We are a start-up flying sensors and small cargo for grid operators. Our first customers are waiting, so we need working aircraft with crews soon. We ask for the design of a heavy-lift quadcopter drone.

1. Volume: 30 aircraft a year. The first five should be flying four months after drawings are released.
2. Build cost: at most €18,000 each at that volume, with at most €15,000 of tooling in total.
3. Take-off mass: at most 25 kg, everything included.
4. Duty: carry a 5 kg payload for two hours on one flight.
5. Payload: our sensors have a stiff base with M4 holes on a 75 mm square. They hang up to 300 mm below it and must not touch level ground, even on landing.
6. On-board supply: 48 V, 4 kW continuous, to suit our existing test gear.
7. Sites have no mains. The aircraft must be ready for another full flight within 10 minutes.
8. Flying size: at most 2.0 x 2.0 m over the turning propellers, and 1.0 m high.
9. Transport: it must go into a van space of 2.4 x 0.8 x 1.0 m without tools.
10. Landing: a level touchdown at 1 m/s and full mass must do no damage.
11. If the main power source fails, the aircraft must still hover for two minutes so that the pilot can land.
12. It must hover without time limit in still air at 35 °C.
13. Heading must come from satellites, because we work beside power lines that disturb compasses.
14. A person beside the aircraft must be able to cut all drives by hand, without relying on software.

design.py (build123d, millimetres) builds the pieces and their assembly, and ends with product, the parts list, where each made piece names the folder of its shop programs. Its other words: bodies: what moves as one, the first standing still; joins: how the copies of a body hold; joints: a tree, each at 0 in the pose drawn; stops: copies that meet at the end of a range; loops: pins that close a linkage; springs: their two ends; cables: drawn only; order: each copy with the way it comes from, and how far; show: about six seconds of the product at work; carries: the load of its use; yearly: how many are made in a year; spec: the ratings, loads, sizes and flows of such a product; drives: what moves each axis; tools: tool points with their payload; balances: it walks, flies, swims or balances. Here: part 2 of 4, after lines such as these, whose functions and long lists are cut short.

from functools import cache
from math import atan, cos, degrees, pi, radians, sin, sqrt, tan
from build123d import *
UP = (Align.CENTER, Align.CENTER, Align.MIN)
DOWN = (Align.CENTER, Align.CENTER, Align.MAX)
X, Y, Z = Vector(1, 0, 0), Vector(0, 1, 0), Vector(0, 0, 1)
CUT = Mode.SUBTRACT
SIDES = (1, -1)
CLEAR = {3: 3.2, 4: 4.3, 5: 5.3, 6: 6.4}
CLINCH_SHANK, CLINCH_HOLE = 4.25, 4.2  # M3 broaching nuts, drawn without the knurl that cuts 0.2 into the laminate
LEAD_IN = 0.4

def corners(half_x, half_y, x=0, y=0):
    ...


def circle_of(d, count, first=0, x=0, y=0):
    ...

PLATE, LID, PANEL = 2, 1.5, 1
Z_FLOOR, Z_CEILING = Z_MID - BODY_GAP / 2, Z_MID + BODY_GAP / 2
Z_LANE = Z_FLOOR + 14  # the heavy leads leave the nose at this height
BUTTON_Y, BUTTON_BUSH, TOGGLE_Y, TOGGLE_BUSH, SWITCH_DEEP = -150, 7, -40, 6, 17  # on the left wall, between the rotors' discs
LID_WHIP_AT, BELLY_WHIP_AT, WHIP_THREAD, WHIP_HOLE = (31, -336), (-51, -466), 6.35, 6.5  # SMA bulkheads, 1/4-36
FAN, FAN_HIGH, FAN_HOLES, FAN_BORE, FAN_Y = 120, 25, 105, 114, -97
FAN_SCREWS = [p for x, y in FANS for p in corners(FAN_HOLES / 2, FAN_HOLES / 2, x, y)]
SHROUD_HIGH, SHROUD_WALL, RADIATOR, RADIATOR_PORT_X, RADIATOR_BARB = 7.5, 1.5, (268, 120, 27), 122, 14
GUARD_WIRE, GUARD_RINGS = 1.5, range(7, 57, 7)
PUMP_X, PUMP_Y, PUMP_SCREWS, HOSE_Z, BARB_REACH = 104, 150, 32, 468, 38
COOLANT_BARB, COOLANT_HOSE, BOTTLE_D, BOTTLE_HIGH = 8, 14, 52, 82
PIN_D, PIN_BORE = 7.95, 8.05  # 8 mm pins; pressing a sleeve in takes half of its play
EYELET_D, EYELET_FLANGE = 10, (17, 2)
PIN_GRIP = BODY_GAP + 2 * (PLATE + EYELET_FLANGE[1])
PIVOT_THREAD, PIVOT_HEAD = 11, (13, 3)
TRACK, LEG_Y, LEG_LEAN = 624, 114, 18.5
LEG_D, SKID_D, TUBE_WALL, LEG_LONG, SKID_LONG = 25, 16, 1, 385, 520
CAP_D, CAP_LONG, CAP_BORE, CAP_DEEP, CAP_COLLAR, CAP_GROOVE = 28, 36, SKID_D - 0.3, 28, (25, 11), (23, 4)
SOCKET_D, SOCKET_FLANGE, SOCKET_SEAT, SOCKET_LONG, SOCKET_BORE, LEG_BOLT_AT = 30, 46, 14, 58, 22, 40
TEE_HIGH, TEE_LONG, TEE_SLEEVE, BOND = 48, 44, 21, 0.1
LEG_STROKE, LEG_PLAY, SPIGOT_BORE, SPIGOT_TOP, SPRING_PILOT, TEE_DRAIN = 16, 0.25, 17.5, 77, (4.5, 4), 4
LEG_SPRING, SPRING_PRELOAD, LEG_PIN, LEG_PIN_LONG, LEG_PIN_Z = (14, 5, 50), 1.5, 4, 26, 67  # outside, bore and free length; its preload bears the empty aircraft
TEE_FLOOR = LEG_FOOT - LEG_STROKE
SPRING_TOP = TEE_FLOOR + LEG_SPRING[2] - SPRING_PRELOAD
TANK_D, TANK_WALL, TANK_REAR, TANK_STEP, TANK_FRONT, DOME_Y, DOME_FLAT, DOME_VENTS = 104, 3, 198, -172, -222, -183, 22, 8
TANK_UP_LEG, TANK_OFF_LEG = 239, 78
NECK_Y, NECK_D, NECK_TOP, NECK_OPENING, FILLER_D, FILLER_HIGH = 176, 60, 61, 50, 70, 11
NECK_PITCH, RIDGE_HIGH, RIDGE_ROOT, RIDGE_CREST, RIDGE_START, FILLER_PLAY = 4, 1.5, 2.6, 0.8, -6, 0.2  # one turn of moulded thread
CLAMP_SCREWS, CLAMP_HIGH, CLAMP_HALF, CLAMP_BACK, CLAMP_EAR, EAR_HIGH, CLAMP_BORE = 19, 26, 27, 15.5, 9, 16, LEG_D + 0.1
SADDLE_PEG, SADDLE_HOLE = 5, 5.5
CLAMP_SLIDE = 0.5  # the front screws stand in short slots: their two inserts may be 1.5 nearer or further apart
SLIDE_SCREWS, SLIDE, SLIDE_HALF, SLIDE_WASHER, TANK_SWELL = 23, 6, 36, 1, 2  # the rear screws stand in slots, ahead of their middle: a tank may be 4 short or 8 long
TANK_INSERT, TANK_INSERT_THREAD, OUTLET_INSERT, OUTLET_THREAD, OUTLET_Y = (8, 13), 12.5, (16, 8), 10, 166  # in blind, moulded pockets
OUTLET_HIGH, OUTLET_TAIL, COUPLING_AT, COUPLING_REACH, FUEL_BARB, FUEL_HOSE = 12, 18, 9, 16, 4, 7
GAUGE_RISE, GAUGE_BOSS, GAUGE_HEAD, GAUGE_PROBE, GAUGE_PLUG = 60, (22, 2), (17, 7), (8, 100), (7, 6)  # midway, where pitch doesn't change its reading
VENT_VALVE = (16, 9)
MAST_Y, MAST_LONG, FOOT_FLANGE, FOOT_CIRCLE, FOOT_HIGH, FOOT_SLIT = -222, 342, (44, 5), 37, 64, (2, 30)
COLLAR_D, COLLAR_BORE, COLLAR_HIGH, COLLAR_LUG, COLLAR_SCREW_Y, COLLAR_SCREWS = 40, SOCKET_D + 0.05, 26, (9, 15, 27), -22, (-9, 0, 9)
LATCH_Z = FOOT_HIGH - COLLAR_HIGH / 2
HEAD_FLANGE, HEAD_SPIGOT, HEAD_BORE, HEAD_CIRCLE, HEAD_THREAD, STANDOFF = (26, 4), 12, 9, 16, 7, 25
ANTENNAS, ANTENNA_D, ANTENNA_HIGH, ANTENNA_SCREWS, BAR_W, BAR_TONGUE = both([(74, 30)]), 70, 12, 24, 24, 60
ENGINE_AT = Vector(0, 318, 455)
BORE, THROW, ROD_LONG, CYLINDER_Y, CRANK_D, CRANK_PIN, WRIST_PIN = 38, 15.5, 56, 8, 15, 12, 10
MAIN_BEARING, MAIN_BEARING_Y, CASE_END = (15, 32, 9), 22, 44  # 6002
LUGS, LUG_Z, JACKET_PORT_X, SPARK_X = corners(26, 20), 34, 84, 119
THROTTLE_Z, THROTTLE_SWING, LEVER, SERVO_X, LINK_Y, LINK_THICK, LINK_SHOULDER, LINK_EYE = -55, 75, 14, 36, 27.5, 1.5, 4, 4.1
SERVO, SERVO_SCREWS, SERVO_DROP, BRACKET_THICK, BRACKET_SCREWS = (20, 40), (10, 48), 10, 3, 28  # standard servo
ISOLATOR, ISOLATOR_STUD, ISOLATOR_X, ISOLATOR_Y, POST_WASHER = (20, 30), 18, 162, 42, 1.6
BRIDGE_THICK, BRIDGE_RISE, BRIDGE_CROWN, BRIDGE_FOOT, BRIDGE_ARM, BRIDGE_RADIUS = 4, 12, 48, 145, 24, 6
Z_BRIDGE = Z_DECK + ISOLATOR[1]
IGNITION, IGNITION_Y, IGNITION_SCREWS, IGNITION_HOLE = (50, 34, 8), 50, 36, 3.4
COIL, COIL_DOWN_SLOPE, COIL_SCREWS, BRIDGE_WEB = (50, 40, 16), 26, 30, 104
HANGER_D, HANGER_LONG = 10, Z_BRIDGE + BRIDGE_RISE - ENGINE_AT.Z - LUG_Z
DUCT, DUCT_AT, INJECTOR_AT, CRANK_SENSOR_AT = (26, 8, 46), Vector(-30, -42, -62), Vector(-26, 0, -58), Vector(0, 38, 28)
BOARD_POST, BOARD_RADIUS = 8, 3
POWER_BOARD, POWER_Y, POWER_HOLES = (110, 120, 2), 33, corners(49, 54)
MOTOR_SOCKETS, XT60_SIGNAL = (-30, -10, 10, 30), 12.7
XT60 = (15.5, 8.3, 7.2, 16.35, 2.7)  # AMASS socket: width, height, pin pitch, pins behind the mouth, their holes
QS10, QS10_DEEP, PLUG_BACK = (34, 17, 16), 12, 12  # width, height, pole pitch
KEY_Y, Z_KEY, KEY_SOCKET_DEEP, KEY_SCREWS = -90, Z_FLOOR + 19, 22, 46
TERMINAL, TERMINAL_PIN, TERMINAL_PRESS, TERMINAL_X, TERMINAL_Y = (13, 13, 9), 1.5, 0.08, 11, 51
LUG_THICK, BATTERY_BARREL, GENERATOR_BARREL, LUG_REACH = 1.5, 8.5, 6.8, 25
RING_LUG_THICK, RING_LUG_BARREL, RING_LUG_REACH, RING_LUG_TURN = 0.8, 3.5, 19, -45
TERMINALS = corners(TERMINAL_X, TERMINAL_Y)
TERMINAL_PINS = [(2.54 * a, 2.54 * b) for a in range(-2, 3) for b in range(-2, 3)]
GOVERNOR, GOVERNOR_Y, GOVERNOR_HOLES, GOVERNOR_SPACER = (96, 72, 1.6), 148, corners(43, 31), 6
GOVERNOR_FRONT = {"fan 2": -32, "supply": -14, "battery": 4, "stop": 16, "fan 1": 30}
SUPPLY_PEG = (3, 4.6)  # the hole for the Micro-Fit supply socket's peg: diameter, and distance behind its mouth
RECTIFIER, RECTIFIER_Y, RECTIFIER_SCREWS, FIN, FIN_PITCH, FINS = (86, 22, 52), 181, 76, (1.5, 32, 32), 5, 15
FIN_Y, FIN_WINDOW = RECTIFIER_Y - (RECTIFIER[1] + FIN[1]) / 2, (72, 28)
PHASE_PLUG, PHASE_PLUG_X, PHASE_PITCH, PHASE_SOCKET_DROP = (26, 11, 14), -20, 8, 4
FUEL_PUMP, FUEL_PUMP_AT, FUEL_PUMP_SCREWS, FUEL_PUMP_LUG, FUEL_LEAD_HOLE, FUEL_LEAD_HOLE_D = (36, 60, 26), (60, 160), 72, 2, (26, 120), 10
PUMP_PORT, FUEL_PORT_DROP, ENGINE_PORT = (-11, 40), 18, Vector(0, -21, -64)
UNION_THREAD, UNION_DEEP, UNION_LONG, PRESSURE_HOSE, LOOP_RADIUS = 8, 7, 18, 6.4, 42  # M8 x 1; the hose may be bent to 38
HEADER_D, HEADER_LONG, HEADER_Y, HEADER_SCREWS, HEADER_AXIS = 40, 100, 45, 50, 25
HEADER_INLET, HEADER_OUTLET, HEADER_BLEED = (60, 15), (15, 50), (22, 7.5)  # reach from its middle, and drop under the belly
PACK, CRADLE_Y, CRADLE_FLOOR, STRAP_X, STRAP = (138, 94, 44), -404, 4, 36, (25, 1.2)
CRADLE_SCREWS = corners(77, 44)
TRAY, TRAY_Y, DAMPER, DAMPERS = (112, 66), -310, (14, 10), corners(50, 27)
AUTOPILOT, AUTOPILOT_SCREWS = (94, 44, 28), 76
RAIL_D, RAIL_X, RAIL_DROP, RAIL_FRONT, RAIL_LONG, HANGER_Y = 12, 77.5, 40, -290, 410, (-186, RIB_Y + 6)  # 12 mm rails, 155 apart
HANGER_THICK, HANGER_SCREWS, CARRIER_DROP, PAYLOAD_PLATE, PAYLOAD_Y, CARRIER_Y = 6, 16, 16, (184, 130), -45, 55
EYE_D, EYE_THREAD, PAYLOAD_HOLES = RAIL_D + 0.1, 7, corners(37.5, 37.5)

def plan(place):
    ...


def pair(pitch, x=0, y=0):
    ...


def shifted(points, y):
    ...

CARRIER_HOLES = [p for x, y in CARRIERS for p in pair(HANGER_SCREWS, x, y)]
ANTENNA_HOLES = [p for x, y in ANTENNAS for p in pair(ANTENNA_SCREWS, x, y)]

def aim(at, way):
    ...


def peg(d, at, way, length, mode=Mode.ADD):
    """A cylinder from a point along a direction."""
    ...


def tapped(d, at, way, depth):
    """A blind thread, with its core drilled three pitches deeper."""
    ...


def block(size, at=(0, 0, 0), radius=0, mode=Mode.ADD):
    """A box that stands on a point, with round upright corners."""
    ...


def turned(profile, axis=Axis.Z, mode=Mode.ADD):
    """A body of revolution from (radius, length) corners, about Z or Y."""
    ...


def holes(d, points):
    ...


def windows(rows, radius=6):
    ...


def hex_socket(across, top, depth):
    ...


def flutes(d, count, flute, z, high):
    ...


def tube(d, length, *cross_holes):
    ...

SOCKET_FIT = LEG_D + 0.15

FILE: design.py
def make_skid_tee():
    """The leg runs between sleeve and spigot. Its pin stops it at the top of the slots; on the ground the spring is squeezed, at most until the leg meets the floor."""
    outer, inner, slot = LEG_D / 2 + LEG_PLAY, LEG_D / 2 - TUBE_WALL - LEG_PLAY, LEG_PIN + 2 * LEG_PLAY
    with BuildPart() as part:
        turned([(0, -TEE_LONG / 2), (TEE_SLEEVE / 2 - 1, -TEE_LONG / 2), (TEE_SLEEVE / 2, 2 - TEE_LONG / 2), (TEE_SLEEVE / 2, TEE_LONG / 2 - 2),
                (TEE_SLEEVE / 2 - 1, TEE_LONG / 2), (0, TEE_LONG / 2)], Axis.Y)
        turned([(0, 0), (TEE_SLEEVE / 2 - 0.5, 0), (SOCKET_D / 2, 9), (SOCKET_D / 2, TEE_HIGH - 2), (SOCKET_D / 2 - 1, TEE_HIGH), (outer + LEAD_IN, TEE_HIGH),
                (outer, TEE_HIGH - LEAD_IN), (outer, TEE_FLOOR), (inner, TEE_FLOOR), (inner, SPIGOT_TOP - 1), (inner - 1, SPIGOT_TOP),
                (SPIGOT_BORE / 2 + LEAD_IN, SPIGOT_TOP), (SPIGOT_BORE / 2, SPIGOT_TOP - LEAD_IN), (SPIGOT_BORE / 2, TEE_FLOOR), (0, TEE_FLOOR)])
        peg(SPRING_PILOT[0], (0, 0, TEE_FLOOR), Z, SPRING_PILOT[1])
        peg(SKID_D + 2 * BOND, (0, -TEE_LONG, 0), Y, 2 * TEE_LONG, CUT)
        with BuildSketch(Plane.YZ):
            with Locations((0, LEG_PIN_Z + LEG_PIN / 2 - (LEG_STROKE + slot) / 2)):
                SlotOverall(LEG_STROKE + slot, slot, rotation=90)
        extrude(amount=LEG_D / 2, both=True, mode=CUT)
        peg(TEE_DRAIN, (0, 0, TEE_FLOOR + TEE_DRAIN / 2 + 0.2), -X, SOCKET_D, CUT)  # lets out powder and rain, on the lower side
    return part.part


def make_leg_spring():
    """As fitted."""
    return ring(LEG_SPRING[1], (LEG_SPRING[0], 0, SPRING_TOP - TEE_FLOOR))


def make_spring_piston():
    """z = 0 on the spring, whose bore its pilot centres. The leg's pin passes through it."""
    r, pin = SPIGOT_BORE / 2 - LEG_PLAY, LEG_PIN_Z - SPRING_TOP
    with BuildPart() as part:
        turned([(0, 0), (r - LEAD_IN, 0), (r, LEAD_IN), (r, pin + 5), (0, pin + 5)])
        peg(SPRING_PILOT[0], (0, 0, 0), -Z, SPRING_PILOT[1])
        chamfer(part.edges().group_by(Axis.Z)[0], LEAD_IN)
        peg(LEG_PIN, (-LEG_D, 0, pin), X, 2 * LEG_D, CUT)
    return part.part


def make_leg_pin():  # ISO 8752, drawn as driven in and without its slit
    return ring(2.4, (LEG_PIN + 0.04, -LEG_PIN_LONG / 2, LEG_PIN_LONG / 2))


def make_skid_cap():
    """z = 0 at its mouth; the bore is stretched over the skid."""
    (collar, long), (groove, wide) = CAP_COLLAR, CAP_GROOVE
    with BuildPart() as part:
        turned([(0, 0), (collar / 2, 0), (collar / 2, long), (groove / 2, long + wide / 4), (groove / 2, long + wide / 2), (CAP_D / 2, long + wide + 1),
                (CAP_D / 2, CAP_LONG), (0, CAP_LONG)])
        fillet(part.edges().filter_by(GeomType.CIRCLE).sort_by(Axis.Z)[-1], 6)
        fillet(part.edges().filter_by(GeomType.CIRCLE).sort_by(Axis.Z)[0], 2)
        peg(CAP_BORE, (0, 0, 0), Z, CAP_DEEP, CUT)
    return part.part


def tank_form(inset):
    """The tank's outer form, or with an inset its room."""
    r, nose, front = TANK_D / 2 - inset, TANK_D / 2 - 3.5 - inset, TANK_FRONT + inset
    nose_y = TANK_STEP - 7 + inset / 4
    flat = sqrt(nose ** 2 - (nose_y - front) ** 2)
    with BuildPart() as form:
        with BuildSketch():
            with BuildLine():
                Polyline((0, TANK_REAR + r), (0, front), (flat, front))
                RadiusArc((flat, front), (nose, nose_y), -nose)
                Polyline((nose, nose_y), (r, nose_y + 7), (r, TANK_REAR))
                RadiusArc((r, TANK_REAR), (0, TANK_REAR + r), -r)
            make_face()
        revolve(axis=Axis.Y)
        with Locations((0, NECK_Y, 26)):
            Cone(NECK_D / 2 + 11 - inset, NECK_D / 2 - inset, 26.5 - inset / 5, align=UP)
            Cylinder(NECK_D / 2 - inset, NECK_TOP - 26 - inset, align=UP)
    return form.part


def to_leg(side):
    return Vector(-side * cos(radians(LEG_LEAN)), 0, -sin(radians(LEG_LEAN)))


def tank_seats(side):
    """Where the inserts stand in the tank's wall, z outward: four for the saddles, one for the dome, and the outlet's, whose x runs up the leg."""
    way, up = to_leg(side), Y.cross(to_leg(side)) * side
    screws = [y + s * half for y, half in ((-LEG_Y, CLAMP_SCREWS), (LEG_Y - TANK_SWELL, SLIDE_SCREWS)) for s in SIDES]
    seats = [Plane(way * TANK_D / 2 + Y * y, up, way).location for y in (*screws, OUTLET_Y)]
    return [*[(at, TANK_INSERT) for at in (*seats[:4], aim((0, TANK_FRONT, 0), -Y))], (seats[4], OUTLET_INSERT)]


def gauge_seat(side):
    """On the tank's outside, above the fuel and on the body's side; z outward and x along the tank."""
    way = Vector(-side * cos(radians(GAUGE_RISE)), 0, sin(radians(GAUGE_RISE)))
    return Plane(way * TANK_D / 2, Y, way).location


def neck_thread(play=0):
    """One turn of the filler's thread, with z = 0 on the neck's rim."""
    root, crest = NECK_D / 2 - 0.3, NECK_D / 2 + RIDGE_HIGH + play
    with BuildPart() as ridge:
        with BuildSketch(Plane.XZ) as section:
            with Locations((0, RIDGE_START)):
                Polygon((root, -RIDGE_ROOT / 2 - play), (crest, -RIDGE_CREST / 2 - play), (crest, RIDGE_CREST / 2 + play), (root, RIDGE_ROOT / 2 + play), align=None)
        with BuildLine() as path:
            Helix(NECK_PITCH, NECK_PITCH, root, center=(0, 0, RIDGE_START))
        sweep(section.sketch, path.line, is_frenet=True)
    return ridge.part


@cache
def tank_moulding():
    form, ridge = tank_form(0), neck_thread()
    with BuildPart() as part:
        add(form)
        with Locations((0, NECK_Y, NECK_TOP)):
            add(ridge)
    return part.part


def insert_boss(d, deep):
    """The wall that melts on over the core pin of an insert's pocket, with z = 0 on the tank's outside."""
    with BuildPart() as boss:
        peg(d + 2 * TANK_WALL, (0, 0, -TANK_WALL / 2), -Z, deep + TANK_WALL / 2)
        fillet(boss.edges().sort_by(Axis.Z)[0], TANK_WALL)
    return boss.part


def tank(side):
    """Both tanks come from one mould, with the core pins on the side of the legs. The wall closes over each pocket; only the outlet's is drilled through,
    and the plain wall for the gauge's boss."""
    outer, room, seats = tank_moulding(), tank_form(TANK_WALL), tank_seats(side)
    bosses = [at * insert_boss(*size) for at, size in seats]
    with BuildPart() as part:
        add(outer)
        add(room, mode=CUT)
        add(bosses)
        for at, (d, deep) in seats:
            peg(d, at.position, -Plane(at).z_dir, deep, CUT)
        peg(OUTLET_THREAD - 1, seats[-1][0].position, -to_leg(side), OUTLET_TAIL, CUT)
        peg(OUTLET_INSERT[0], gauge_seat(side).position, -Plane(gauge_seat(side)).z_dir, 2 * TANK_WALL, CUT)
        peg(NECK_OPENING, (0, NECK_Y, NECK_TOP), -Z, 2 * TANK_WALL, CUT)
    return part.part


def make_left_tank():
    return tank(1)


def make_right_tank():
    return tank(-1)


DOME_TIP = DOME_Y - sqrt((TANK_D / 2) ** 2 - (DOME_FLAT / 2) ** 2)
DOME_SEAT = TANK_FRONT - 8


def make_tank_dome():
    r, inner, skirt = TANK_D / 2, TANK_D / 2 - 1.7, TANK_STEP - 4
    root = DOME_Y - sqrt(inner ** 2 - 8 ** 2)
    with BuildPart() as part:
        with BuildSketch():
            with BuildLine():
                Polyline((8, root), (8, TANK_FRONT - 1), (2.75, TANK_FRONT - 1), (2.75, DOME_SEAT), (5, DOME_SEAT), (5, DOME_TIP), (DOME_FLAT / 2, DOME_TIP))
                RadiusArc((DOME_FLAT / 2, DOME_TIP), (r, DOME_Y), -r)
                Polyline((r, DOME_Y), (r, skirt), (inner, skirt), (inner, DOME_Y))
                RadiusArc((inner, DOME_Y), (8, root), inner)
            make_face()
        revolve(axis=Axis.Y)
        for x, z in circle_of(2, DOME_VENTS):
            peg(3.5, (0, DOME_Y, 0) + Vector(x, 0, z) * (r - 5), (x, 0, z), 10, CUT)
    return part.part


SADDLE_SEAT = TANK_OFF_LEG - TANK_D / 2 - 1


def screw_slots(d, x, deep, half_pitch, slide):
    """A clamp's two holes along x, drawn out to slots along the tank."""
    with BuildSketch(Plane.YZ.offset(x)) as slots:
        with Locations(*pair(2 * half_pitch)):
            SlotCenterToCenter(2 * slide, d)
    extrude(slots.sketch, deep, mode=CUT)


def saddle(half, half_pitch, slide):
    """Saddle and cap close solid round the leg; the peg in the leg's wall carries the tank."""
    with BuildPart() as part:
        with BuildSketch(Plane.XZ):
            Polygon((0, -CLAMP_HIGH / 2), (14, -CLAMP_HIGH / 2), (31, -22), (31, 22), (14, CLAMP_HIGH / 2), (0, CLAMP_HIGH / 2), align=None)
        extrude(amount=CLAMP_HALF, both=True)
        Box(SADDLE_SEAT + 2, 2 * half, EAR_HIGH, align=(Align.MIN, Align.CENTER, Align.CENTER))
        peg(TANK_D, (TANK_OFF_LEG, -half, 0), Y, 2 * half, CUT)
        Cylinder(CLAMP_BORE / 2, 60, mode=CUT)
        peg(SADDLE_PEG, (LEG_D / 2 - 3, 0, 0), X, 5)
        block((20, 20, 20), (26, 0, -10), 3, CUT)  # hollow toward the tank
        screw_slots(5.5, 0, 40, half_pitch, slide)
        screw_slots(11, SADDLE_SEAT, 10, half_pitch, slide)
    return part.part


def clamp_cap(half, half_pitch, slide):
    with BuildPart() as part:
        with BuildSketch() as outline:
            Rectangle(CLAMP_EAR, 2 * half, align=(Align.MAX, Align.CENTER))
            fillet(outline.vertices().group_by(Axis.X)[0], 2)
            Circle(CLAMP_BACK)
            Rectangle(LEG_D, 2 * half, align=(Align.MIN, Align.CENTER), mode=CUT)
            holes(CLAMP_BORE, [(0, 0)])
        extrude(amount=EAR_HIGH / 2, both=True)
        screw_slots(5.5, 0, -40, half_pitch, slide)
    return part.part


def make_tank_saddle():
    return saddle(CLAMP_HALF, CLAMP_SCREWS, CLAMP_SLIDE)


def make_clamp_cap():
    return clamp_cap(CLAMP_HALF, CLAMP_SCREWS, CLAMP_SLIDE)


def make_sliding_saddle():
    """The rear one. The inserts' flanges slide on the floors of its slots as the tank warms and swells."""
    return saddle(SLIDE_HALF, SLIDE_SCREWS, SLIDE)


def make_sliding_cap():
    return clamp_cap(SLIDE_HALF, SLIDE_SCREWS, SLIDE)


def make_filler_cap():  # the float and the two sprung discs in its valve aren't drawn
    """z = 0 on the neck's rim. Its valve is shut at rest, and its float shuts it too when petrol reaches it or the tank lies over."""
    groove, bore = neck_thread(FILLER_PLAY), NECK_D / 2 + FILLER_PLAY
    with BuildPart() as part:
        turned([(0, 0), (bore, 0), (bore, 3 - FILLER_HIGH), (FILLER_D / 2, 3 - FILLER_HIGH), (FILLER_D / 2, 2), (FILLER_D / 2 - 1, 3), (0, 3)])
        for turn in (-1, 0):
            with Locations(Pos(0, 0, (turn + 1 / 24) * NECK_PITCH) * Rot(0, 0, 15)):
                add(groove, mode=CUT)
        flutes(FILLER_D, 20, 4, -FILLER_HIGH, 2 * FILLER_HIGH)
        peg(VENT_VALVE[0], (0, 0, 0), -Z, VENT_VALVE[1])
    return part.part


def make_tank_insert():  # drawn without the barbs that melt 0.3 into the pocket
    d, deep = TANK_INSERT
    with BuildPart() as part:
        turned([(0, -deep), (d / 2, -deep), (d / 2, 0), (5, 0), (5, 1), (2.5, 1), (2.5, 1 - TANK_INSERT_THREAD), (0, 1 - TANK_INSERT_THREAD)])
    return part.part


def make_outlet_insert():  # drawn as welded, without the lugs that the spinning tool drives
    d, deep = OUTLET_INSERT
    return ring(OUTLET_THREAD, (d, -deep, 1))


def make_gauge_boss():  # drawn as welded, with its flange melted down on the tank's round
    flange, high = GAUGE_BOSS
    with BuildPart() as part:
        turned([(0, -2), (flange / 2, -2), (flange / 2, high), (0, high)])
        peg(TANK_D, (-flange, 0, -TANK_D / 2), X, 2 * flange, CUT)
        peg(OUTLET_INSERT[0], (0, 0, high), -Z, OUTLET_INSERT[1])
        Cylinder(OUTLET_THREAD / 2, 3 * OUTLET_INSERT[1], mode=CUT)
    return part.part


def make_fuel_gauge():
    """z = 0 on its boss, to which an O-ring seals it. Its probe crosses the tank; its socket is keyed."""
    with BuildPart() as part:
        with BuildSketch():
            RegularPolygon(GAUGE_HEAD[0] / 2, 6, major_radius=False)
        extrude(amount=GAUGE_HEAD[1])
        peg(GAUGE_PLUG[0], (0, 0, GAUGE_HEAD[1]), Z, GAUGE_PLUG[1])
        peg(OUTLET_THREAD, (0, 0, 0), -Z, OUTLET_INSERT[1] - 1)
        peg(GAUGE_PROBE[0], (0, 0, 0), -Z, GAUGE_PROBE[1])
    return part.part


def make_fuel_union():
    """The swaged end of the pressure hose, with z = 0 on its port. Its nipple swivels in the nut until that is tight."""
    with BuildPart() as part:
        with BuildSketch():
            RegularPolygon(5.5, 6, major_radius=False)
        extrude(amount=5)
        peg(PRESSURE_HOSE + 2, (0, 0, 0), Z, UNION_LONG)
        peg(UNION_THREAD, (0, 0, 0), -Z, UNION_DEEP - 1)
        peg(3, (0, 0, UNION_LONG), -Z, UNION_LONG + UNION_DEEP, CUT)
    return part.part


def make_fuel_outlet():  # its valve, which shuts when the coupling is drawn, isn't drawn
    """It is screwed into the welded boss on its own O-ring; the barb inside takes the pick-up."""
    with BuildPart() as part:
        with BuildSketch(Plane.XY.offset(1)):
            RegularPolygon(7, 6, major_radius=False)
        extrude(amount=OUTLET_HIGH - 1)
        peg(OUTLET_THREAD, (0, 0, 1), -Z, OUTLET_INSERT[1] - 1)
        peg(FUEL_BARB, (0, 0, 0), -Z, OUTLET_TAIL)
        peg(2.5, (0, 0, OUTLET_HIGH), -Z, OUTLET_HIGH + OUTLET_TAIL, CUT)
        peg(7, (0, 0, OUTLET_HIGH), -Z, 7, CUT)
    return part.part


def make_fuel_coupling():
    """z = 0 on the outlet."""
    with BuildPart() as part:
        turned([(0, -6), (3.1, -6), (3.52, -5), (3.52, 0), (6, 0), (6, COUPLING_AT + 3), (5, COUPLING_AT + 4), (0, COUPLING_AT + 4)])
        peg(FUEL_BARB, (0, 0, COUPLING_AT), X, COUPLING_REACH)
        peg(2.5, (0, 0, COUPLING_AT + 2), -Z, COUPLING_AT + 8, CUT)
        peg(2.4, (0, 0, COUPLING_AT), X, COUPLING_REACH, CUT)
    return part.part


# ======== Mast

def make_mast():
    return tube(LEG_D, MAST_LONG, (CLEAR[4], (0, 0, LATCH_Z - FOOT_FLANGE[1]), X, LEG_D))


FOOT_BORE = 20


def make_mast_foot():
    with BuildPart() as part:
        turned([(FOOT_BORE / 2, 0), (FOOT_FLANGE[0] / 2, 0), (FOOT_FLANGE[0] / 2, FOOT_FLANGE[1]), (SOCKET_D / 2, FOOT_FLANGE[1]),
                (SOCKET_D / 2, FOOT_HIGH - LEAD_IN), (SOCKET_D / 2 - LEAD_IN, FOOT_HIGH),
                (SOCKET_FIT / 2 + LEAD_IN, FOOT_HIGH), (SOCKET_FIT / 2, FOOT_HIGH - LEAD_IN), (SOCKET_FIT / 2, FOOT_FLANGE[1]), (FOOT_BORE / 2, FOOT_FLANGE[1])])
        with BuildSketch(Plane.XZ):
            with Locations((0, FOOT_HIGH)):
                SlotOverall(2 * FOOT_SLIT[1], FOOT_SLIT[0], rotation=90)
        extrude(amount=SOCKET_D, mode=CUT)
        peg(CLEAR[4], (0, 0, LATCH_Z), X, SOCKET_D, CUT)
        for x, y in circle_of(FOOT_CIRCLE, 4, 45):
            peg(3, (x, y, 0), Z, FOOT_FLANGE[1], CUT)
    return part.part


def collar_sketch():
    inner, outer, reach = COLLAR_LUG
    with BuildSketch() as ring:
        Circle(COLLAR_D / 2)
        with Locations(*pair(inner + outer, 0, -10)):
            Rectangle(outer - inner, reach - 10, align=(Align.CENTER, Align.MAX))
        fillet(ring.vertices().filter_by(lambda v: 5 < abs(v.X) and -20 < v.Y < -5), 3.2)
        holes(COLLAR_BORE, [(0, 0)])
        Rectangle(7, COLLAR_D, align=(Align.CENTER, Align.MAX), mode=CUT)
    return ring.sketch


def make_mast_collar():
    ring = collar_sketch()
    with BuildPart() as part:
        extrude(ring, COLLAR_HIGH / 2, both=True)
        for z in COLLAR_SCREWS:
            peg(CLEAR[3], (0, COLLAR_SCREW_Y, z), -X, COLLAR_D, CUT)
            peg(3, (0, COLLAR_SCREW_Y, z), X, COLLAR_D, CUT)
        peg(4, (0, 0, 0), X, COLLAR_D, CUT)
    return part.part


HEAD_FIT = LEG_D - 2 * TUBE_WALL - 3 * BOND
HEAD_HOLES = circle_of(HEAD_CIRCLE, 3, 90)


def make_mast_head():
    """z = 0 on the mast's end."""
    with BuildPart() as part:
        turned([(HEAD_BORE / 2, -HEAD_SPIGOT), (HEAD_FIT / 2 - LEAD_IN, -HEAD_SPIGOT), (HEAD_FIT / 2, LEAD_IN - HEAD_SPIGOT), (HEAD_FIT / 2, 0), (HEAD_FLANGE[0] / 2, 0),
                (HEAD_FLANGE[0] / 2, HEAD_FLANGE[1]), (HEAD_BORE / 2, HEAD_FLANGE[1])])
        for x, y in HEAD_HOLES:
            tapped(3, (x, y, HEAD_FLANGE[1]), -Z, HEAD_THREAD)
    return part.part


def make_antenna_bar():
    with BuildPart() as part:
        with BuildSketch() as bar:
            SlotOverall(2 * BAR_TONGUE, BAR_W, rotation=90)
            for x, y in ANTENNAS:
                SlotCenterPoint((x / 2, y / 2), (x, y), BAR_W)
                with Locations((x, y)):
                    Circle(21)
            fillet(bar.vertices().filter_by(lambda v: abs(v.X) < 62 and abs(v.Y) < 45), 6)
            holes(HEAD_BORE, [(0, 0)])
            holes(CLEAR[3], HEAD_HOLES + ANTENNA_HOLES)
            with Locations(*[(0, s * 36) for s in SIDES]):
                SlotOverall(30, 10, rotation=90, mode=CUT)
        extrude(amount=PLATE)
    return part.part


def make_satellite_antenna():
    with BuildPart() as part:
        Cylinder(ANTENNA_D / 2, ANTENNA_HIGH, align=UP)
        fillet(part.edges().filter_by(GeomType.CIRCLE), 4)
        for x, y in pair(ANTENNA_SCREWS):
            peg(3, (x, y, 0), Z, 6, CUT)
    return part.part


def make_hex_standoff():
    with BuildPart() as part:
        with BuildSketch():
            RegularPolygon(2.5, 6, major_radius=False)
        extrude(amount=STANDOFF)
        peg(3, (0, 0, 0), -Z, 8)
        peg(3, (0, 0, STANDOFF), -Z, 7, CUT)
    return part.part


# ======== Generator set

BRIDGE_END = ISOLATOR_X + BRIDGE_ARM / 2
BRIDGE_SLOPE = degrees(atan(BRIDGE_RISE / (BRIDGE_FOOT - BRIDGE_CROWN)))

COIL_SEATS = [Rot(0, 0, turn) * Pos(BRIDGE_CROWN, 0, BRIDGE_RISE) * Rot(0, BRIDGE_SLOPE, 0) * Pos(COIL_DOWN_SLOPE, 0) for turn in (0, 180)]  # under the web
COIL_HOLES = [seat * Pos(x, y, BRIDGE_THICK) for seat in COIL_SEATS for x, y in pair(COIL_SCREWS)]


def bridge_plan():
    """The X-shaped bridge from above."""
    with BuildSketch() as cross:
        Rectangle(2 * BRIDGE_WEB, 50)
        for x, y in corners(1, 1):
            SlotCenterPoint((x * (ISOLATOR_X + 26) / 2, y * (ISOLATOR_Y + 20) / 2), (x * ISOLATOR_X, y * ISOLATOR_Y), BRIDGE_ARM)
        with Locations((0, 44)):
            RectangleRounded(IGNITION[0] + 6, 50, 6)
        fillet(cross.vertices().filter_by(lambda v: abs(abs(v.X) - BRIDGE_WEB) < 0.01), 10)
        holes(6.6, corners(ISOLATOR_X, ISOLATOR_Y))
        holes(5.5, LUGS)
        holes(IGNITION_HOLE, pair(IGNITION_SCREWS, 0, IGNITION_Y))
        holes(30, [(0, 0)])
    return cross.sketch


def make_engine_bridge():
    """z = 0 under its feet."""
    cross, skew = bridge_plan(), BRIDGE_THICK * tan(radians(BRIDGE_SLOPE / 2))
    under = [(-BRIDGE_END - 2, 0), (-BRIDGE_FOOT, 0), (-BRIDGE_CROWN, BRIDGE_RISE), (BRIDGE_CROWN, BRIDGE_RISE), (BRIDGE_FOOT, 0), (BRIDGE_END + 2, 0)]
    with BuildPart() as part:
        with BuildSketch(Plane.XZ) as arch:
            Polygon(*under, *[(x + skew * x / abs(x), z + BRIDGE_THICK) for x, z in reversed(under)], align=None)
            for inside, radius in ((True, BRIDGE_RADIUS), (False, BRIDGE_RADIUS + BRIDGE_THICK)):
                kinks = [(BRIDGE_CROWN, BRIDGE_RISE), (BRIDGE_FOOT + skew, BRIDGE_THICK)] if inside else [(BRIDGE_CROWN + skew, BRIDGE_RISE + BRIDGE_THICK),
                        (BRIDGE_FOOT, 0)]
                fillet(arch.vertices().filter_by(lambda v: any(abs(abs(v.X) - x) + abs(v.Y - z) < 0.01 for x, z in kinks)), radius)
        extrude(amount=100, both=True)
        extrude(cross, 40, both=True, mode=Mode.INTERSECT)
        with Locations(*COIL_HOLES):
            Cylinder(IGNITION_HOLE / 2, 3 * BRIDGE_THICK, mode=CUT)
    return part.part


def make_engine_hanger():
    with BuildPart() as part:
        Cylinder(HANGER_D / 2, HANGER_LONG, align=UP)
        chamfer(part.edges().filter_by(GeomType.CIRCLE), 0.3)
        peg(CLEAR[5], (0, 0, 0), Z, HANGER_LONG, CUT)
    return part.part

def make_crankcase():
    """Case, water-jacketed cylinders with their plug caps and bleed screws, crank sensor, and the throttle body with its injector."""
    head = THROW + ROD_LONG + 17.5
    with BuildPart() as part:
        turned([(0, -72), (12, -72), (12, -CASE_END), (21, -CASE_END), (21, -30), (32, -24), (32, 24), (21, 30), (21, CASE_END), (0, CASE_END)], Axis.Y)
        for s in SIDES:
            y = s * CYLINDER_Y
            peg(46, (s * 18, y, 0), s * X, 24)
            peg(58, (s * 40, y, 0), s * X, head - 31)
            peg(16, (s * (head + 9), y, 0), s * X, SPARK_X - head - 2)
            peg(10, (s * SPARK_X, y, 0), Z, 15)
            block((26, 30, 12), (s * 66, y, -32), 4)
            peg(COOLANT_BARB, (s * JACKET_PORT_X, -45, HOSE_Z - ENGINE_AT.Z), Y, 90)
            peg(10, (s * 88, y, 24), Z, 12)
        for x, y in LUGS:
            peg(11, (x, y, 12), Z, LUG_Z - 12)
        peg(30, (0, 0, -28), -Z, 44)
        peg(12, ENGINE_PORT, Y, 9)
        peg(10, INJECTOR_AT, X, 14)
        peg(8, CRANK_SENSOR_AT, -Z, 10)
        turned([(0, -72), (8, -72), (8, -31), (16, -31), (16, -22), (14, -22), (14, -20), (28, -20), (28, 20), (14, 20), (14, 22), (16, 22), (16, 31), (9, 31),
                (9, 34), (0, 34)], Axis.Y, CUT)
        for s in SIDES:
            y = s * CYLINDER_Y
            peg(BORE, (s * 20, y, 0), s * X, head - 20, CUT)
            with BuildSketch(Plane(origin=(s * 78, y, 0), z_dir=s * X)) as jacket:
                Circle(26.5)
                Circle(22, mode=CUT)
            extrude(jacket.sketch, 14, mode=CUT)
            for way in SIDES:
                peg(5, (s * JACKET_PORT_X, y + way * 20, HOSE_Z - ENGINE_AT.Z), way * Y, 40, CUT)
            peg(16, (s * 66, y, -10), -Z, 22, CUT)
        peg(20, (0, 0, -20), -Z, 52, CUT)
        peg(5.05, (0, -20, THROTTLE_Z), Y, 40, CUT)
        peg(UNION_THREAD, ENGINE_PORT, Y, UNION_DEEP, CUT)
        for x, y in LUGS:
            peg(5, (x, y, LUG_Z), -Z, 11, CUT)
        for x, _ in pair(BRACKET_SCREWS):
            peg(4, (x, CASE_END, 0), -Y, 9, CUT)
    return part.part


def make_crankshaft():
    with BuildPart() as part:
        peg(CRANK_D - 0.02, (0, -18, 0), -Y, 64)
        peg(CRANK_D - 0.02, (0, 18, 0), Y, 14)
        for y, thick in ((-18.5, 6), (-3.5, 7), (12.5, 6)):
            peg(46, (0, y, 0), Y, thick)
        for s in SIDES:
            peg(CRANK_PIN, (s * THROW, s * CYLINDER_Y - 5, 0), Y, 10)
            peg(19, (0, s * 18, 0), s * Y, MAIN_BEARING_Y - 18.05)
    return part.part


def make_connecting_rod():
    with BuildPart() as part:
        with BuildSketch(Plane.XZ):
            Polygon((0, -5), (ROD_LONG, -3.5), (ROD_LONG, 3.5), (0, 5), align=None)
            Circle(9.5)
            with Locations((ROD_LONG, 0)):
                Circle(7.5)
            holes(CRANK_PIN + 0.06, [(0, 0)])
            holes(WRIST_PIN + 0.06, [(ROD_LONG, 0)])
        extrude(amount=4.3, both=True)
    return part.part


def make_piston():
    """Origin on its pin."""
    with BuildPart() as part:
        peg(BORE - 0.08, (-14, 0, 0), X, 30)
        peg(BORE - 5, (-14, 0, 0), X, 26, CUT)
        peg(WRIST_PIN, (0, -17, 0), Y, 34)
        for s in SIDES:
            peg(14, (0, s * 4.6, 0), s * Y, 12)
    return part.part


def make_generator_stator():
    """Its phases leave by a rigid duct, which takes them 11 beyond the rotor's rim and away from it."""
    with BuildPart() as part:
        with BuildSketch(Plane.XZ.offset(50)):
            Circle(26)
            with PolarLocations(34, 18):
                Rectangle(19.5, 7.6)
            Circle(12, mode=CUT)
        extrude(amount=22)
        block(DUCT, DUCT_AT, 2)
        peg(10, (DUCT_AT.X, DUCT_AT.Y, -21), -Y, 10)
    return part.part


def make_generator_rotor():
    with BuildPart() as part:
        turned([(CRANK_D / 2 - 0.01, -82), (49, -82), (51, -80), (51, -48), (45, -48), (45, -78), (14, -78), (14, -73), (CRANK_D / 2 - 0.01, -73)], Axis.Y)
        for x, z in circle_of(60, 6):
            peg(20, (x, -83, z), Y, 6, CUT)
    return part.part


def make_silencer():
    with BuildPart() as part:
        peg(38, (100, CYLINDER_Y - 45, -58), Y, 90)
        fillet(part.edges().filter_by(GeomType.CIRCLE), 3)
        block((26, 30, 3), (66, CYLINDER_Y, -35), 4)
        peg(20, (66, CYLINDER_Y, -35), -Z, 33)
        peg(18, (66, CYLINDER_Y, -57), X, 22)
        peg(20, (108, 0, -62), -Z, 75)
        peg(36, (100, CYLINDER_Y - 43, -58), Y, 86, CUT)
        peg(16, (66, CYLINDER_Y, -32), -Z, 34, CUT)
        peg(15, (66, CYLINDER_Y, -57), X, 24, CUT)
        peg(18.4, (108, 0, -62), -Z, 75, CUT)
    return part.part


def make_air_filter():
    with BuildPart() as part:
        turned([(10, -72), (17, -72), (17, -76), (27, -78), (27, -104), (24, -107), (0, -107), (0, -100), (10, -100)])
    return part.part


LEVER_PIN = (LEVER * sin(radians(THROTTLE_SWING / 2)), -LEVER * cos(radians(THROTTLE_SWING / 2)))


def lever(y):
    """A throttle lever, 3 thick from y on, at idle."""
    with BuildSketch(Plane.XZ.offset(-y)) as arm:
        SlotCenterPoint((LEVER_PIN[0] / 2, LEVER_PIN[1] / 2), LEVER_PIN, 8)
        holes(3, [LEVER_PIN])
    extrude(arm.sketch, -3)


def make_throttle_valve():
    with BuildPart() as part:
        Cylinder(9.8, 1, rotation=(0, 8, 0))
        peg(5, (0, -16, 0), Y, LINK_Y + 15)
        lever(LINK_Y - 3.25)
    return part.part


def make_throttle_link():
    with BuildPart() as part:
        with BuildSketch():
            SlotCenterToCenter(SERVO_X, 8)
            holes(LINK_EYE, pair(SERVO_X))
        extrude(amount=LINK_THICK)
    return part.part


SERVO_HOLES = corners(SERVO_SCREWS[0] / 2, SERVO_SCREWS[1] / 2, SERVO_X, THROTTLE_Z - SERVO_DROP)


def make_servo_bracket():
    with BuildPart() as part:
        with BuildSketch() as plate:
            Polygon((-22, 8), (-22, -8), (0, -12), (SERVO_X - 16, -36), (SERVO_X - 16, -96), (SERVO_X + 16, -96), (SERVO_X + 16, -30), (22, 8), align=None)
            fillet(plate.vertices(), 4)
            windows([(SERVO_X, THROTTLE_Z - SERVO_DROP, SERVO[0] + 1.5, SERVO[1] + 0.8)], 0.5)
            holes(4.5, pair(BRACKET_SCREWS))
            holes(3, SERVO_HOLES)
        extrude(amount=BRACKET_THICK)
    return part.part


def make_servo_case():
    """Standard size, 40 x 20; origin on its output's axis."""
    with BuildPart() as part:
        with Locations((0, 0, -SERVO_DROP)):
            with Locations((0, CASE_END + 9, 0)):
                Box(SERVO[0], 36, SERVO[1])
            with Locations((0, CASE_END - 1.25, 0)):
                Box(SERVO[0] - 2, 2.5, SERVO_SCREWS[1] + 7)
        for x, z in SERVO_HOLES:
            peg(3.4, (x - SERVO_X, CASE_END, z - THROTTLE_Z), -Y, 3, CUT)
        peg(6.05, (0, CASE_END - 9, 0), Y, 6, CUT)
    return part.part


def make_servo_horn():
    with BuildPart() as part:
        lever(LINK_Y + LINK_THICK + 0.25)
        peg(6, (0, LINK_Y + 3, 0), Y, CASE_END - LINK_Y - 6.1)
    return part.part


def make_isolator():
    with BuildPart() as part:
        Cylinder(ISOLATOR[0] / 2, ISOLATOR[1], align=UP)
        peg(6, (0, 0, 0), -Z, ISOLATOR_STUD)
        peg(6, (0, 0, ISOLATOR[1]), -Z, 8, CUT)
    return part.part


# ======== Cooling and electrics

def unit(size, screws, radius=3):
    """A boxed unit that stands on z = 0, with two M3 holes under it."""
    with BuildPart() as part:
        block(size, radius=radius)
        chamfer(part.edges().group_by(Axis.Z)[-1], 0.8)
        for x, y in pair(screws):
            peg(3, (x, y, 0), Z, 5, CUT)
    return part.part


def make_fan_frame():
    """The air leaves past its struts, at z = 0; that side is uppermost."""
    with BuildPart() as part:
        block((FAN - 0.5, FAN - 0.5, FAN_HIGH), radius=5)
        for x, y in corners(FAN_HOLES / 2, FAN_HOLES / 2):
            peg(CLEAR[4], (x, y, 0), Z, FAN_HIGH, CUT)
        Cylinder(FAN_BORE / 2 + 0.5, FAN_HIGH, align=UP, mode=CUT)
        with PolarLocations(38, 4, 45):
            Box(41, 4, 3, align=UP)
        turned([(0, 0), (21, 0), (21, 3), (16, 3), (16, 18), (1.55, 18), (1.55, 4), (0, 4)])
    return part.part


def make_fan_impeller():
    with BuildPart() as part:
        with PolarLocations(37, 9):
            Box(37, 24, 1.2, rotation=(38, 0, 0))
        Cylinder(FAN_BORE / 2 - 1, 30, mode=Mode.INTERSECT)
        Cylinder(21, 20)
        peg(34, (0, 0, -10), Z, 16, CUT)
        peg(3, (0, 0, -9.9), Z, 16)
    return part.part


def make_fan_guard():
    """Wire rings, welded on two diagonal wires."""
    with BuildPart() as part:
        with BuildSketch():
            for turn in (45, -45):
                Rectangle(FAN_HOLES * sqrt(2), GUARD_WIRE, rotation=turn)
            with Locations(*corners(FAN_HOLES / 2, FAN_HOLES / 2)):
                Circle(4)
                Circle(2.3, mode=CUT)
        extrude(amount=GUARD_WIRE)
        with BuildSketch(Plane.XY.offset(GUARD_WIRE)):
            for r in reversed(GUARD_RINGS):
                Circle(r + GUARD_WIRE / 2)
                Circle(r - GUARD_WIRE / 2, mode=CUT)
        extrude(amount=GUARD_WIRE)
    return part.part


def make_radiator():
    """z = 0 on the deck's underside."""
    with BuildPart() as part:
        block(RADIATOR, (0, 0, -RADIATOR[2]), 4)
        with BuildSketch():
            with GridLocations(1, 8, 1, 12):
                Rectangle(2 * FAN - 4, 4)
        extrude(amount=-RADIATOR[2], mode=CUT)
        for s in SIDES:
            peg(COOLANT_BARB, (s * RADIATOR_PORT_X, FAN / 2, HOSE_Z - Z_CEILING), Y, RADIATOR_BARB)
        for x, y in FAN_SCREWS:
            peg(4, (x, y - FAN_Y, 0), -Z, 6, CUT)
    return part.part


def make_coolant_pump():
    with BuildPart() as part:
        block((42, 42, 30), radius=5)
        peg(38, (0, 0, 30), Z, 24)
        peg(COOLANT_BARB, (0, -BARB_REACH, HOSE_Z - Z_FLOOR), Y, 2 * BARB_REACH)
        for x, y in pair(PUMP_SCREWS):
            peg(3, (x, y, 0), Z, 5, CUT)
    return part.part


def make_header_bottle():
    """It stands through the top deck. Filled to that level it is above radiator and jackets, with 30 ml over its ports and 22 ml of air."""
    r, ports, shoulder = BOTTLE_D / 2, HOSE_Z - Z_FLOOR, BOTTLE_HIGH - 5
    with BuildPart() as part:
        turned([(0, 0), (20, 0), (20, ports - 16), (r, ports - 10), (r, shoulder), (14, shoulder), (14, BOTTLE_HIGH), (0, BOTTLE_HIGH)])
        peg(COOLANT_BARB, (0, -BARB_REACH, ports), Y, 2 * BARB_REACH)
        turned([(0, ports - 8), (r - 1.5, ports - 8), (r - 1.5, shoulder - 1.5), (10.5, shoulder - 1.5), (10.5, BOTTLE_HIGH - 2), (0, BOTTLE_HIGH - 2)], mode=CUT)
        peg(5, (0, -BARB_REACH, ports), Y, 2 * BARB_REACH, CUT)
        for x, y in pair(PUMP_SCREWS):
            peg(3, (x, y, 0), Z, 5, CUT)
    return part.part


def make_rectifier():
    """Its fins, 300 cm2, stand over an intake of the fans; its phase socket reaches through the belly."""
    with BuildPart() as part:
        block(RECTIFIER, radius=2)
        with Locations((0, FIN_Y - RECTIFIER_Y, 0)), GridLocations(FIN_PITCH, 1, FINS, 1):
            Box(*FIN, align=UP)
        block((*PHASE_PLUG[:2], PHASE_SOCKET_DROP), (PHASE_PLUG_X, 0, -PHASE_SOCKET_DROP), 2)
        block((PHASE_PLUG[0] - 3, PHASE_PLUG[1] - 3, 10), (PHASE_PLUG_X, 0, -PHASE_SOCKET_DROP), 1, CUT)
        for x, y in pair(RECTIFIER_SCREWS):
            peg(3, (x, y, 0), Z, 5, CUT)
    return part.part


def make_phase_plug():  # its key and latch aren't drawn
    """z = 0 on the socket's mouth."""
    with BuildPart() as part:
        block(PHASE_PLUG, (0, 0, -PHASE_PLUG[2]), 2)
        block((PHASE_PLUG[0] - 2.96, PHASE_PLUG[1] - 2.96, 9), radius=1)
    return part.part


PUMP_OUTLET = Vector(PUMP_PORT[0], -FUEL_PUMP[1] / 2, FUEL_PORT_DROP)


def make_fuel_pump():
    """z = 0 on the belly."""
    with BuildPart() as part:
        block(FUEL_PUMP, radius=6)
        block((10, FUEL_PUMP_SCREWS + 10, FUEL_PUMP_LUG), radius=4)
        for s in SIDES:
            peg(3.4, (0, s * FUEL_PUMP_SCREWS / 2, 0), Z, FUEL_PUMP_LUG, CUT)
        peg(FUEL_BARB, (PUMP_PORT[0], PUMP_PORT[1], FUEL_PORT_DROP), -Y, PUMP_PORT[1])
        peg(UNION_THREAD, PUMP_OUTLET, Y, UNION_DEEP, CUT)
    return part.part


def make_header_tank():  # its float switch and the insides of its valves aren't drawn
    """z = 0 on the belly, from which it hangs, so +z is down. An inlet at each end; the outlet leaves a sump in the middle of its floor.
    A syringe on the self-sealing valve at its crown draws the air out when it is primed."""
    (inlet, inlet_z), (outlet, outlet_z), (bleed, bleed_z) = HEADER_INLET, HEADER_OUTLET, HEADER_BLEED
    with BuildPart() as part:
        peg(HEADER_D, (-HEADER_LONG / 2, 0, HEADER_AXIS), X, HEADER_LONG)
        fillet(part.edges().filter_by(GeomType.CIRCLE), 3)
        block((HEADER_SCREWS + 10, 14, 8), radius=3)
        peg(FUEL_BARB, (-inlet, 0, inlet_z), X, 2 * inlet)
        peg(10, (0, 0, HEADER_AXIS), Z, outlet_z + 3 - HEADER_AXIS)
        peg(FUEL_BARB, (0, 0, outlet_z), X, outlet)
        peg(7, (0, 0, bleed_z), Y, bleed)
        peg(HEADER_D - 3, (2.5 - HEADER_LONG / 2, 0, HEADER_AXIS), X, HEADER_LONG - 5, CUT)
        peg(2.5, (-inlet, 0, inlet_z), X, 2 * inlet, CUT)
        peg(6, (0, 0, HEADER_AXIS), Z, outlet_z + 1.5 - HEADER_AXIS, CUT)
        peg(2.5, (0, 0, outlet_z), X, outlet, CUT)
        peg(2.5, (0, 0, bleed_z), Y, bleed - 4, CUT)
        for x, y in pair(HEADER_SCREWS):
            peg(3, (x, y, 0), Z, 5, CUT)
    return part.part


def board(size, mounting, pins=(), slots=()):
    with BuildPart() as part:
        with BuildSketch():
            RectangleRounded(size[0], size[1], BOARD_RADIUS)
            for d, points in ((CLEAR[3], mounting), *pins):
                holes(d, points)
            for at in slots:
                with Locations(at):
                    SlotOverall(2, 1, mode=CUT)
        extrude(amount=size[2])
    return part.part


MOTOR_MOUTHS = [Pos(s * POWER_BOARD[0] / 2, y) * Rot(0, 0, -90 * s) for s in SIDES for y in MOTOR_SOCKETS]


def make_power_board():
    motor_pins = [plan(at * Pos(*pin)) for at in MOTOR_MOUTHS for pin in pair(XT60[2], 0, -XT60[3])]
    terminal_pins = [(x + a, y + b) for x, y in TERMINALS for a, b in TERMINAL_PINS]
    return board(POWER_BOARD, POWER_HOLES, ((XT60[4], motor_pins), (TERMINAL_PIN, terminal_pins)), [at * Pos(0, -XT60_SIGNAL) for at in MOTOR_MOUTHS])


def make_governor_board():
    return board(GOVERNOR, GOVERNOR_HOLES, [(SUPPLY_PEG[0], [(GOVERNOR_FRONT["supply"], SUPPLY_PEG[1] - GOVERNOR[1] / 2)])])


def keyed(size, inset, depth, mode, at=Location()):
    """A plug housing's section, with two bevelled corners as its key, from y = 0."""
    w, h = size[0] / 2 - inset, size[1] / 2 - inset
    with BuildSketch(Plane(at * Plane.XZ.location)) as section:
        with Locations((0, size[1] / 2)):
            Polygon((-w, -h), (w - 2, -h), (w, 2 - h), (w, h - 2), (w - 2, h), (-w, h), align=None)
    extrude(section.sketch, -depth, mode=mode)


def make_socket(size):
    _, high, pitch, back, hole = size
    with BuildPart() as part:
        keyed(size, 0, hole - back, Mode.ADD)
        keyed(size, 0.9, -8, CUT)
        for x, y in pair(pitch, 0, -back):
            peg(hole - 0.2, (x, y, -POWER_BOARD[2] - 1), Z, POWER_BOARD[2] + 1 + high / 2 + hole / 2)
            peg(hole - 0.6, (x, y, high / 2), Y, hole + 1)
    return part.part


def make_plug(size, deep):
    with BuildPart() as part:
        keyed(size, 0, PLUG_BACK, Mode.ADD)
        keyed(size, 0.88, -deep, Mode.ADD)
    return part.part


def make_main_socket():
    """y = 0 on the wall's outside; its flange lies behind the wall."""
    with BuildPart() as part:
        keyed(QS10, 0, -KEY_SOCKET_DEEP, Mode.ADD)
        with Locations((0, -PLATE - 2.5, QS10[1] / 2)):
            Box(KEY_SCREWS + 8, 5, 10)
        keyed(QS10, 0.9, -QS10_DEEP, CUT)
        for x, _ in pair(KEY_SCREWS):
            peg(3, (x, -PLATE, QS10[1] / 2), -Y, 5, CUT)
    return part.part


def make_main_plug():
    """The loop key: its poles are bridged inside, and a finger pulls it by its eye."""
    with BuildPart() as part:
        keyed(QS10, 0, PLUG_BACK, Mode.ADD)
        keyed(QS10, 0.88, -QS10_DEEP, Mode.ADD)
        block((30, 28, 5), (0, PLUG_BACK + 11, QS10[1] / 2 - 2.5), 8)
        peg(20, (0, PLUG_BACK + 11, 0), Z, QS10[1], CUT)
    return part.part


def make_bus_terminal():
    """The corners of its square pins bite into the board's plated holes."""
    side = (TERMINAL_PIN + TERMINAL_PRESS) / sqrt(2)
    with BuildPart() as part:
        block(TERMINAL)
        with Locations(*TERMINAL_PINS):
            Box(side, side, POWER_BOARD[2] + 1, align=DOWN)
        peg(6, (0, 0, TERMINAL[2]), -Z, TERMINAL[2] - 1, CUT)
    return part.part


def lug(barrel):
    with BuildPart() as part:
        with BuildSketch():
            SlotCenterPoint((0, 4), (0, 0), 12)
            holes(CLEAR[6], [(0, 0)])
        extrude(amount=LUG_THICK)
        peg(barrel, (0, LUG_REACH, barrel / 2 + 0.5), -Y, 14)
    return part.part


def make_cable_lug():
    return lug(BATTERY_BARREL)


def make_generator_lug():
    return lug(GENERATOR_BARREL)


def make_contactor_lug():
    with BuildPart() as part:
        with BuildSketch():
            Circle(5.5)
            Rectangle(RING_LUG_BARREL, RING_LUG_REACH - 5, align=(Align.CENTER, Align.MIN))
            holes(CLEAR[6], [(0, 0)])
        extrude(amount=RING_LUG_THICK)
        peg(RING_LUG_BARREL, (0, RING_LUG_REACH, RING_LUG_BARREL / 2 + 0.2), -Y, 8)
    return part.part


PACK_MOUTH = Pos(PACK[0] / 2, 0, Z_LANE - Z_FLOOR - CRADLE_FLOOR - QS10[1] / 2) * Rot(0, 0, -90)


def make_battery_pack():
    with BuildPart() as part:
        block(PACK, radius=3)
        keyed(QS10, 0.9, -QS10_DEEP, CUT, PACK_MOUTH)
    return part.part


CRADLE = (PACK[0] + 5, PACK[1] + 5, 16)


def make_battery_cradle():
    with BuildPart() as part:
        block(CRADLE, radius=5)
        for x, y in CRADLE_SCREWS:
            block((18, 11, CRADLE_FLOOR), (x * 0.97, y, 0), 4)
            peg(3.4, (x, y, 0), Z, CRADLE_FLOOR, CUT)
        block((PACK[0] + 0.6, PACK[1] + 0.6, 20), (0, 0, CRADLE_FLOOR), 3, CUT)
        block((10, QS10[0] + 4, 20), (PACK[0] / 2, 0, CRADLE_FLOOR), mode=CUT)
        for x, width in ((0, 34), *[(s * 59, 12) for s in SIDES]):
            block((width, 76, 20), (x, 0, 0), 5, CUT)
        for s in SIDES:
            block((STRAP[0] + 2, CRADLE[1], 1.5), (s * STRAP_X, 0, 0), mode=CUT)
    return part.part


def make_battery_strap():
    top = CRADLE_FLOOR + PACK[2]
    with BuildPart() as part:
        with BuildSketch(Plane.YZ):
            with Locations((0, (top + 1.5) / 2)):
                RectangleRounded(CRADLE[1] + 2 * STRAP[1], top - 1.5 + 2 * STRAP[1], STRAP[1])
                Rectangle(CRADLE[1], top - 1.5, mode=CUT)
        extrude(amount=STRAP[0] / 2, both=True)
    return part.part


def make_damper():
    """A hollow ball of silicone. Four of them put the flight controller's resonance at 24 Hz, under the rotors' 40, their blades' 80 and the engine's 150."""
    r, high = DAMPER[0] / 2, DAMPER[1]
    with BuildPart() as part:
        turned([(1.5, 0), (4, 0), (r, 3), (r, high - 3), (4, high), (1.5, high), (1.5, high - 4), (r - 1, high - 3.5), (r - 1, 3.5), (1.5, 4)])
    return part.part


def make_avionics_tray():
    with BuildPart() as part:
        with BuildSketch():
            RectangleRounded(*TRAY, 6)
            windows([(0, 0, 56, 34)])
            holes(CLEAR[3], DAMPERS + pair(AUTOPILOT_SCREWS))
        extrude(amount=PLATE)
    return part.part


def make_whip(length):
    """z = 0 on the panel; its bulkhead socket passes through."""
    with BuildPart() as part:
        turned([(0, -8), (WHIP_THREAD / 2, -8), (WHIP_THREAD / 2, 0), (4.5, 0), (4.5, 2), (1.6, 5), (1.3, length), (0, length)])
    return part.part


def make_arming_button():  # both switches are drawn in one piece with their plunger or lever
    """z = 0 on the wall's outside."""
    with BuildPart() as part:
        turned([(0, -12), (4.75, -12), (4.75, -PLATE), (BUTTON_BUSH / 2, -PLATE), (BUTTON_BUSH / 2, 4), (2, 4), (2, 8), (0, 8)])
        block((6, 0.6, SWITCH_DEEP - 12), (0, 0, -SWITCH_DEEP))
    return part.part


def make_stop_switch():
    with BuildPart() as part:
        turned([(0, -PLATE), (TOGGLE_BUSH / 2, -PLATE), (TOGGLE_BUSH / 2, 5), (1.35, 5), (1.65, 13.5), (0, 14.8)])
        block((13, 8, 10), (0, 0, -12))
        block((10, 0.8, SWITCH_DEEP - 12), (0, 0, -SWITCH_DEEP))
    return part.part


def make_panel_nut(bush):
    with BuildPart() as part:
        with BuildSketch():
            RegularPolygon(bush / 2 + 1.5, 6, major_radius=False)
            holes(bush, [(0, 0)])
        extrude(amount=2)
    return part.part


# ======== Payload mount

def make_payload_rail():
    return tube(RAIL_D, RAIL_LONG)


def make_rail_plug():
    with BuildPart() as part:
        turned([(0, -8), (4.5, -8), (RAIL_D / 2 - TUBE_WALL + 0.1, -7), (RAIL_D / 2 - TUBE_WALL + 0.1, 0), (RAIL_D / 2, 0), (RAIL_D / 2, 2), (RAIL_D / 2 - 1, 3), (0, 3)])
    return part.part


def rail_eye(drop):
    """An eye for a rail, its foot a drop away along +y; a set screw enters from the side."""
    with BuildPart() as part:
        with BuildSketch() as eye:
            Circle(RAIL_D)
            Rectangle(2 * RAIL_D, drop, align=(Align.CENTER, Align.MIN))
            holes(EYE_D, [(0, 0)])
        extrude(amount=HANGER_THICK / 2, both=True)
        for x, _ in pair(HANGER_SCREWS):
            tapped(3, (x, drop, 0), -Y, EYE_THREAD)
        peg(3, (0, 0, 0), X, RAIL_D, CUT)
    return part.part


def make_rail_hanger():
    return rail_eye(RAIL_DROP)


def make_rail_carrier():
    return rail_eye(CARRIER_DROP)


def make_payload_plate():
    with BuildPart() as part:
        with BuildSketch():
            RectangleRounded(*PAYLOAD_PLATE, 6)
            windows([(s * 68, 0, 32, 84) for s in SIDES] + [(0, 0, 56, 56)] + [(0, s * 51, 56, 14) for s in SIDES])
            holes(3.4, shifted(CARRIER_HOLES, -PAYLOAD_Y))
            holes(4.5, PAYLOAD_HOLES)
        extrude(amount=PLATE)
    return part.part


# ======== Standard parts

@cache
def button(d, length):  # ISO 7380
    r, high = {3: 2.85, 4: 3.8, 5: 4.75, 6: 5.25}[d], 0.55 * d
    with BuildPart() as part:
        with BuildSketch(Plane.XZ):
            with BuildLine():
                Polyline((0.39 * d, high), (0, high), (0, -length), (0.39 * d, -length), (d / 2, 0.12 * d - length), (d / 2, 0), (r, 0), (r, 0.15 * high))
                RadiusArc((r, 0.15 * high), (0.39 * d, high), -d)
            make_face()
        revolve(axis=Axis.Z)
        hex_socket({3: 2, 4: 2.5, 5: 3, 6: 4}[d], high, 0.35 * d)
    return part.part


@cache
def cap_screw(d, length):  # ISO 4762
    r = {3: 2.75, 4: 3.5, 5: 4.25, 6: 5}[d]
    with BuildPart() as part:
        turned([(0, -length), (0.39 * d, -length), (d / 2, 0.12 * d - length), (d / 2, 0), (r, 0), (r, 0.9 * d), (r - 0.1 * d, d), (0, d)])
        hex_socket({3: 2.5, 4: 3, 5: 4, 6: 5}[d], d, 0.55 * d)
    return part.part


@cache
def set_screw(d, length):  # ISO 4026
    with BuildPart() as part:
        turned([(0, -length), (0.39 * d, -length), (d / 2, 0.12 * d - length), (d / 2, 0), (0, 0)])
        hex_socket(d / 2, 0, d / 2)
    return part.part


@cache
def thumb_screw(d, length, knob, high):
    with BuildPart() as part:
        turned([(0, -length), (d / 2, -length), (d / 2, 0), (knob * 0.3, 0), (knob * 0.3, high * 0.3), (knob / 2, high * 0.45), (knob / 2, high - 0.6),
                (knob / 2 - 0.6, high), (0, high)])
        flutes(knob, 8, 2.4, 0, high)
    return part.part


def make_pivot_bolt():  # ISO 7379 pattern, low head
    r, tip = PIN_D / 2, -PIN_GRIP - PIVOT_THREAD
    with BuildPart() as part:
        turned([(0, tip), (2.4, tip), (3, tip + 0.6), (3, -PIN_GRIP), (r - LEAD_IN, -PIN_GRIP), (r, LEAD_IN - PIN_GRIP), (r, 0),
                (PIVOT_HEAD[0] / 2, 0), (PIVOT_HEAD[0] / 2, PIVOT_HEAD[1]), (0, PIVOT_HEAD[1])])
        hex_socket(4, PIVOT_HEAD[1], 3)
    return part.part


def make_eyelet():
    """z = 0 on the deck's outside."""
    r, (flange, thick) = PIN_BORE / 2, EYELET_FLANGE
    with BuildPart() as part:
        turned([(r, -PLATE), (EYELET_D / 2, -PLATE), (EYELET_D / 2, 0), (flange / 2, 0), (flange / 2, thick), (r + LEAD_IN, thick), (r, thick - LEAD_IN)])
    return part.part


def make_link_screw():
    with BuildPart() as part:
        turned([(0, -5), (1.5, -5), (1.5, -2), (LINK_SHOULDER / 2, -2), (LINK_SHOULDER / 2, 0), (3, 0), (3, 1.6), (0, 1.6)])
        hex_socket(2, 1.6, 1.2)
    return part.part


def lock_nut(d):  # ISO 10511
    across, body, high = {4: (7, 3.2, 5), 6: (10, 5.2, 7)}[d]
    with BuildPart() as part:
        with BuildSketch():
            RegularPolygon(across / 2, 6, major_radius=False)
        extrude(amount=body)
        with Locations((0, 0, body)):
            Cone(across / 2 - 0.2, across / 2 - 0.7, high - body, align=UP)
        Cylinder(d / 2, high, align=UP, mode=CUT)
    return part.part


@cache
def ring(bore, *steps):
    """A washer, bush, bearing or nut: steps of (diameter, from z, to z) round one bore."""
    with BuildPart() as part:
        for d, low, high in steps:
            peg(d, (0, 0, low), Z, high - low)
        Cylinder(bore / 2, 200, mode=CUT)
    return part.part


def bearing(bore, outside, width):
    return ring(bore, (outside, 0, width))


def grommet(hole, panel):
    return ring(hole - 3, (hole + 4, -panel - 1, -panel), (hole, -panel, 0), (hole + 4, 0, 1))


def broaching_nut():  # M3
    return ring(3, (CLINCH_SHANK, -1.5, 0), (5.6, 0, 1.5))


# ======== Where each copy stands. Screws and pressed parts come in along their own z

FLIP = Rot(180, 0, 0)
FACES = (Location(), FLIP)  # an arm's upper and lower face
ENGINE = Pos(ENGINE_AT)
BRIDGE = Pos(0, ENGINE_AT.Y, Z_BRIDGE)
